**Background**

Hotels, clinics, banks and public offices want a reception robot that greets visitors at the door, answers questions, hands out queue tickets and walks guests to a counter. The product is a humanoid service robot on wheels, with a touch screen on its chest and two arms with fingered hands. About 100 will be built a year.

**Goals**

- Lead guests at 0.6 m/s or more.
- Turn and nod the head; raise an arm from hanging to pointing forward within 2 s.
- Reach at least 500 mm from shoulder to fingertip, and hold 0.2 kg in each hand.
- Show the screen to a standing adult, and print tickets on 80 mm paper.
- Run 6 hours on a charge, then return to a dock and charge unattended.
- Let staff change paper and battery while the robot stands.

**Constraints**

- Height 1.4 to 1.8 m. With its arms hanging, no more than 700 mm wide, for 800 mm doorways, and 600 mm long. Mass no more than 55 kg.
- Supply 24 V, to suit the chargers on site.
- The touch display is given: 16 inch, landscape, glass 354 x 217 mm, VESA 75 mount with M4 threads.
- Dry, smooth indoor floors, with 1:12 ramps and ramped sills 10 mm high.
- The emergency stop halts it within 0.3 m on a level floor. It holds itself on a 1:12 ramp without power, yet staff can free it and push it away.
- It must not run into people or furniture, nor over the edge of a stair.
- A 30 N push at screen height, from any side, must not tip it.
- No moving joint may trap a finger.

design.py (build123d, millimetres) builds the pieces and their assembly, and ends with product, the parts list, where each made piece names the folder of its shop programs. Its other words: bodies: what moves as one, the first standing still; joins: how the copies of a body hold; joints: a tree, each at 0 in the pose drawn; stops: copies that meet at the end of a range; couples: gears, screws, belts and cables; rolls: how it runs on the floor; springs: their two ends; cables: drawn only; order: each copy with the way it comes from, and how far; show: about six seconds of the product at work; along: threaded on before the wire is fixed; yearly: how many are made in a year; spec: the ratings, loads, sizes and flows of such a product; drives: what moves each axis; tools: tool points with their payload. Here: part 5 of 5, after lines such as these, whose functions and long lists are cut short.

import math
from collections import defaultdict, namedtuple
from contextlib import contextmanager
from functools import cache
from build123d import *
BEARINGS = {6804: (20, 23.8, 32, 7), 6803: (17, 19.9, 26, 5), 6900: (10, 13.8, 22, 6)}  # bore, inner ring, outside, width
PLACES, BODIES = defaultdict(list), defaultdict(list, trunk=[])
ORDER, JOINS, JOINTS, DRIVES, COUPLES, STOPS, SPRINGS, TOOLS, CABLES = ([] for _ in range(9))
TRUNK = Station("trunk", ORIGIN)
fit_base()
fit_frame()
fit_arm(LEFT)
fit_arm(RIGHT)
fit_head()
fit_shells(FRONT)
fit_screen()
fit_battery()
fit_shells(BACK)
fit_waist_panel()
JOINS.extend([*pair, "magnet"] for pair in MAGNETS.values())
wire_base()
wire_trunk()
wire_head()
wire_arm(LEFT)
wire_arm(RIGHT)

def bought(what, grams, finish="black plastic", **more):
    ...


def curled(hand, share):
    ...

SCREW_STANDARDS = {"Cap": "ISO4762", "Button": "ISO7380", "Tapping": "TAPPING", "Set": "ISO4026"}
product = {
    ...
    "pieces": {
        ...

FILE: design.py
        "Cover rest": bought("self-adhesive rubber buffer 20 x 8", 3, "black rubber", material="rubber"),
        "Knuckle pin": bought("knurled pin 2 x 12 for plastics", 0.3, "steel"),  # the knurl, 2.2 across at one end, is not drawn
        "Knuckle rod": bought("knurled pin 2 x 52 for plastics", 1.3, "steel"),
        "Stop pin": bought("hardened dowel pin ISO 8734 4 m6 x 24", 2.4, "steel"),
        "Key": bought("parallel key DIN 6885 A 6 x 6 x 14", 3.6, "steel"),
        "Insert": {"bought": "INSERT M4x6"},
        "Clinch nut": {"bought": "CLINCH M6"},
        "Washer M5": {"bought": "ISO7089 M5"},
        **{f"Bearing {number} {ring}": {"bought": f"BEARING {number}"} for number in BEARINGS for ring in ("inner", "outer")},
        **{name: {"bought": f"{SCREW_STANDARDS[name.split()[0]]} {name.split()[-1]}"} for name in PLACES if " screw " in name},
    },
    "bodies": BODIES,
    "joins": JOINS,
    "joints": JOINTS,
    "drives": DRIVES,  # the peaks of shoulders, twists, elbows and neck are the current limits set in their servos
    "couples": COUPLES,
    "stops": STOPS,
    "springs": SPRINGS,
    "tools": TOOLS,
    "rolls": {"along": [0, -1, 0], "wheels": [["left wheel", "Hub wheel-1"], ["right wheel", "Hub wheel-2"], ["front castor", "Castor wheel-1"],
                                             ["left castor", "Castor wheel-2"], ["right castor", "Castor wheel-3"]]},
    # Rails
    #   battery 24 V (29.4 V full) 20 Ah, 40 A -> power board; dock contacts and socket charge it through a diode each and F3, so the contacts are dead until docked
    #   logic 24 V 5 A: F2 and relay K1, whose coil the power switch closes -> chassis controller, and logic converter 12 V 10 A
    #   run 24 V 0.7 A: from logic through release switch and stop button -> the coils of K2, K3 and K4, both wheel brakes, and the wheel driver's enable input
    #   release 24 V 0.5 A: from F2, ahead of K1, through the release battery, F6 and the release switch -> both wheel brakes alone
    #   wheels 24 V 15 A: F1 and relay K2 -> wheel driver; servos 24 V 18 A: F4 and relay K3 -> servo converter 12 V 40 A; K4 precharges both
    #   logic 12 V, 8.8 A while it prints: a lead each to printer (5 A), navigation computer and Android computer, whose outlets feed display and
    #     upper controller; each controller makes its own 5 V 0.5 A
    #   servo 12 V, 33 A with all 22 stalled: servo hub board -> nine leads with resettable fuses: the neck, and each arm's pitch, roll,
    #     and twist with elbow (4.2 A each, fused 5 A), and wrist with fingers (2.1 A, fused 3 A)
    # Loads
    #   hub motors, with Hall sensors and encoders: wheel driver, one hybrid cable through each axle
    #   wheel brakes 24 V 6 W: power board, a second lead through each axle. Stop button, power switch or a flat battery lets them fall in.
    #     The key switch on the left flank cuts the drives and lifts both brakes, with the robot stopped or switched off too: about 15 N then rolls it.
    #     The logic converter's cut-off leaves the pack an hour for this, and the release battery then gives twenty minutes.
    #     A pack that has shut down is woken by the charger in the socket.
    #     The chassis controller reads the button and both drive rails, and starts again only after a reset on the screen and with both rails found dead.
    #   22 servos, each with its own driver and encoder: 12 V, 0 V and RS-485 under the upper controller; unpowered, the arms sink slowly against their gears
    #   7 sonars, dock sensor, 8 drop sensors, the battery's gauge and the dock's voltage: chassis controller; 4 light boards: upper controller
    #     At any angle to an edge and any swivel of the castors, a drop sensor sees it 49 mm of travel before the first wheel ahead, and 43 astern.
    #   camera, microphones and printer: a USB lead each to the Android computer; sensor bar and touch panel: through the display's hub; speakers: its amplifier
    # Leads go through the hollow shafts with their contacts crimped on, and the plug's housing is clipped on afterwards; the display's lead has USB-C plugs.
    # A jacketed cable of several cores is drawn as one, and its plugs are left out
    "cables": CABLES,
    "order": ORDER,  # screws in metal are set with medium thread locker; the eight that clamp ABS, which it would crack, have a nylon patch
    "show": [
        {"move": {"roll": 300, "head yaw": -35}, "seconds": 1.5},
        {"move": {"head pitch": 12, "right shoulder pitch": 35, "right shoulder roll": 12, "right arm twist": 12, "right elbow": 55, "right wrist": 30,
                  "left shoulder roll": 20}, "seconds": 1},
        {"move": {**curled("right", 0.55), "right arm twist": 0, "right elbow": 42, "right wrist": 0, "head pitch": 0}, "seconds": 0.8},
        {"move": {**curled("right", 0), "right shoulder pitch": 0, "right elbow": 0, "head yaw": 35, "left shoulder pitch": 90, "left shoulder roll": 35,
                  "left elbow": 80, "left wrist": -70}, "seconds": 1.6},
        {"move": {"left arm twist": 30, **curled("left", 0.4)}, "seconds": 0.5},
        {"move": {"left arm twist": -20, **curled("left", 0)}, "seconds": 0.7},
        {"move": {"head yaw": 0, "left shoulder pitch": 0, "left shoulder roll": 0, "left arm twist": 0, "left elbow": 0, "left wrist": 0, "right shoulder roll": 0}, "seconds": 1.6},
    ],
    "spec": {"size": [600, None, 1600], "grams": 50000, "volts": 24, "run_hours": 6, "mates": [["Screen plate-1", "VESA 75"]]},
}
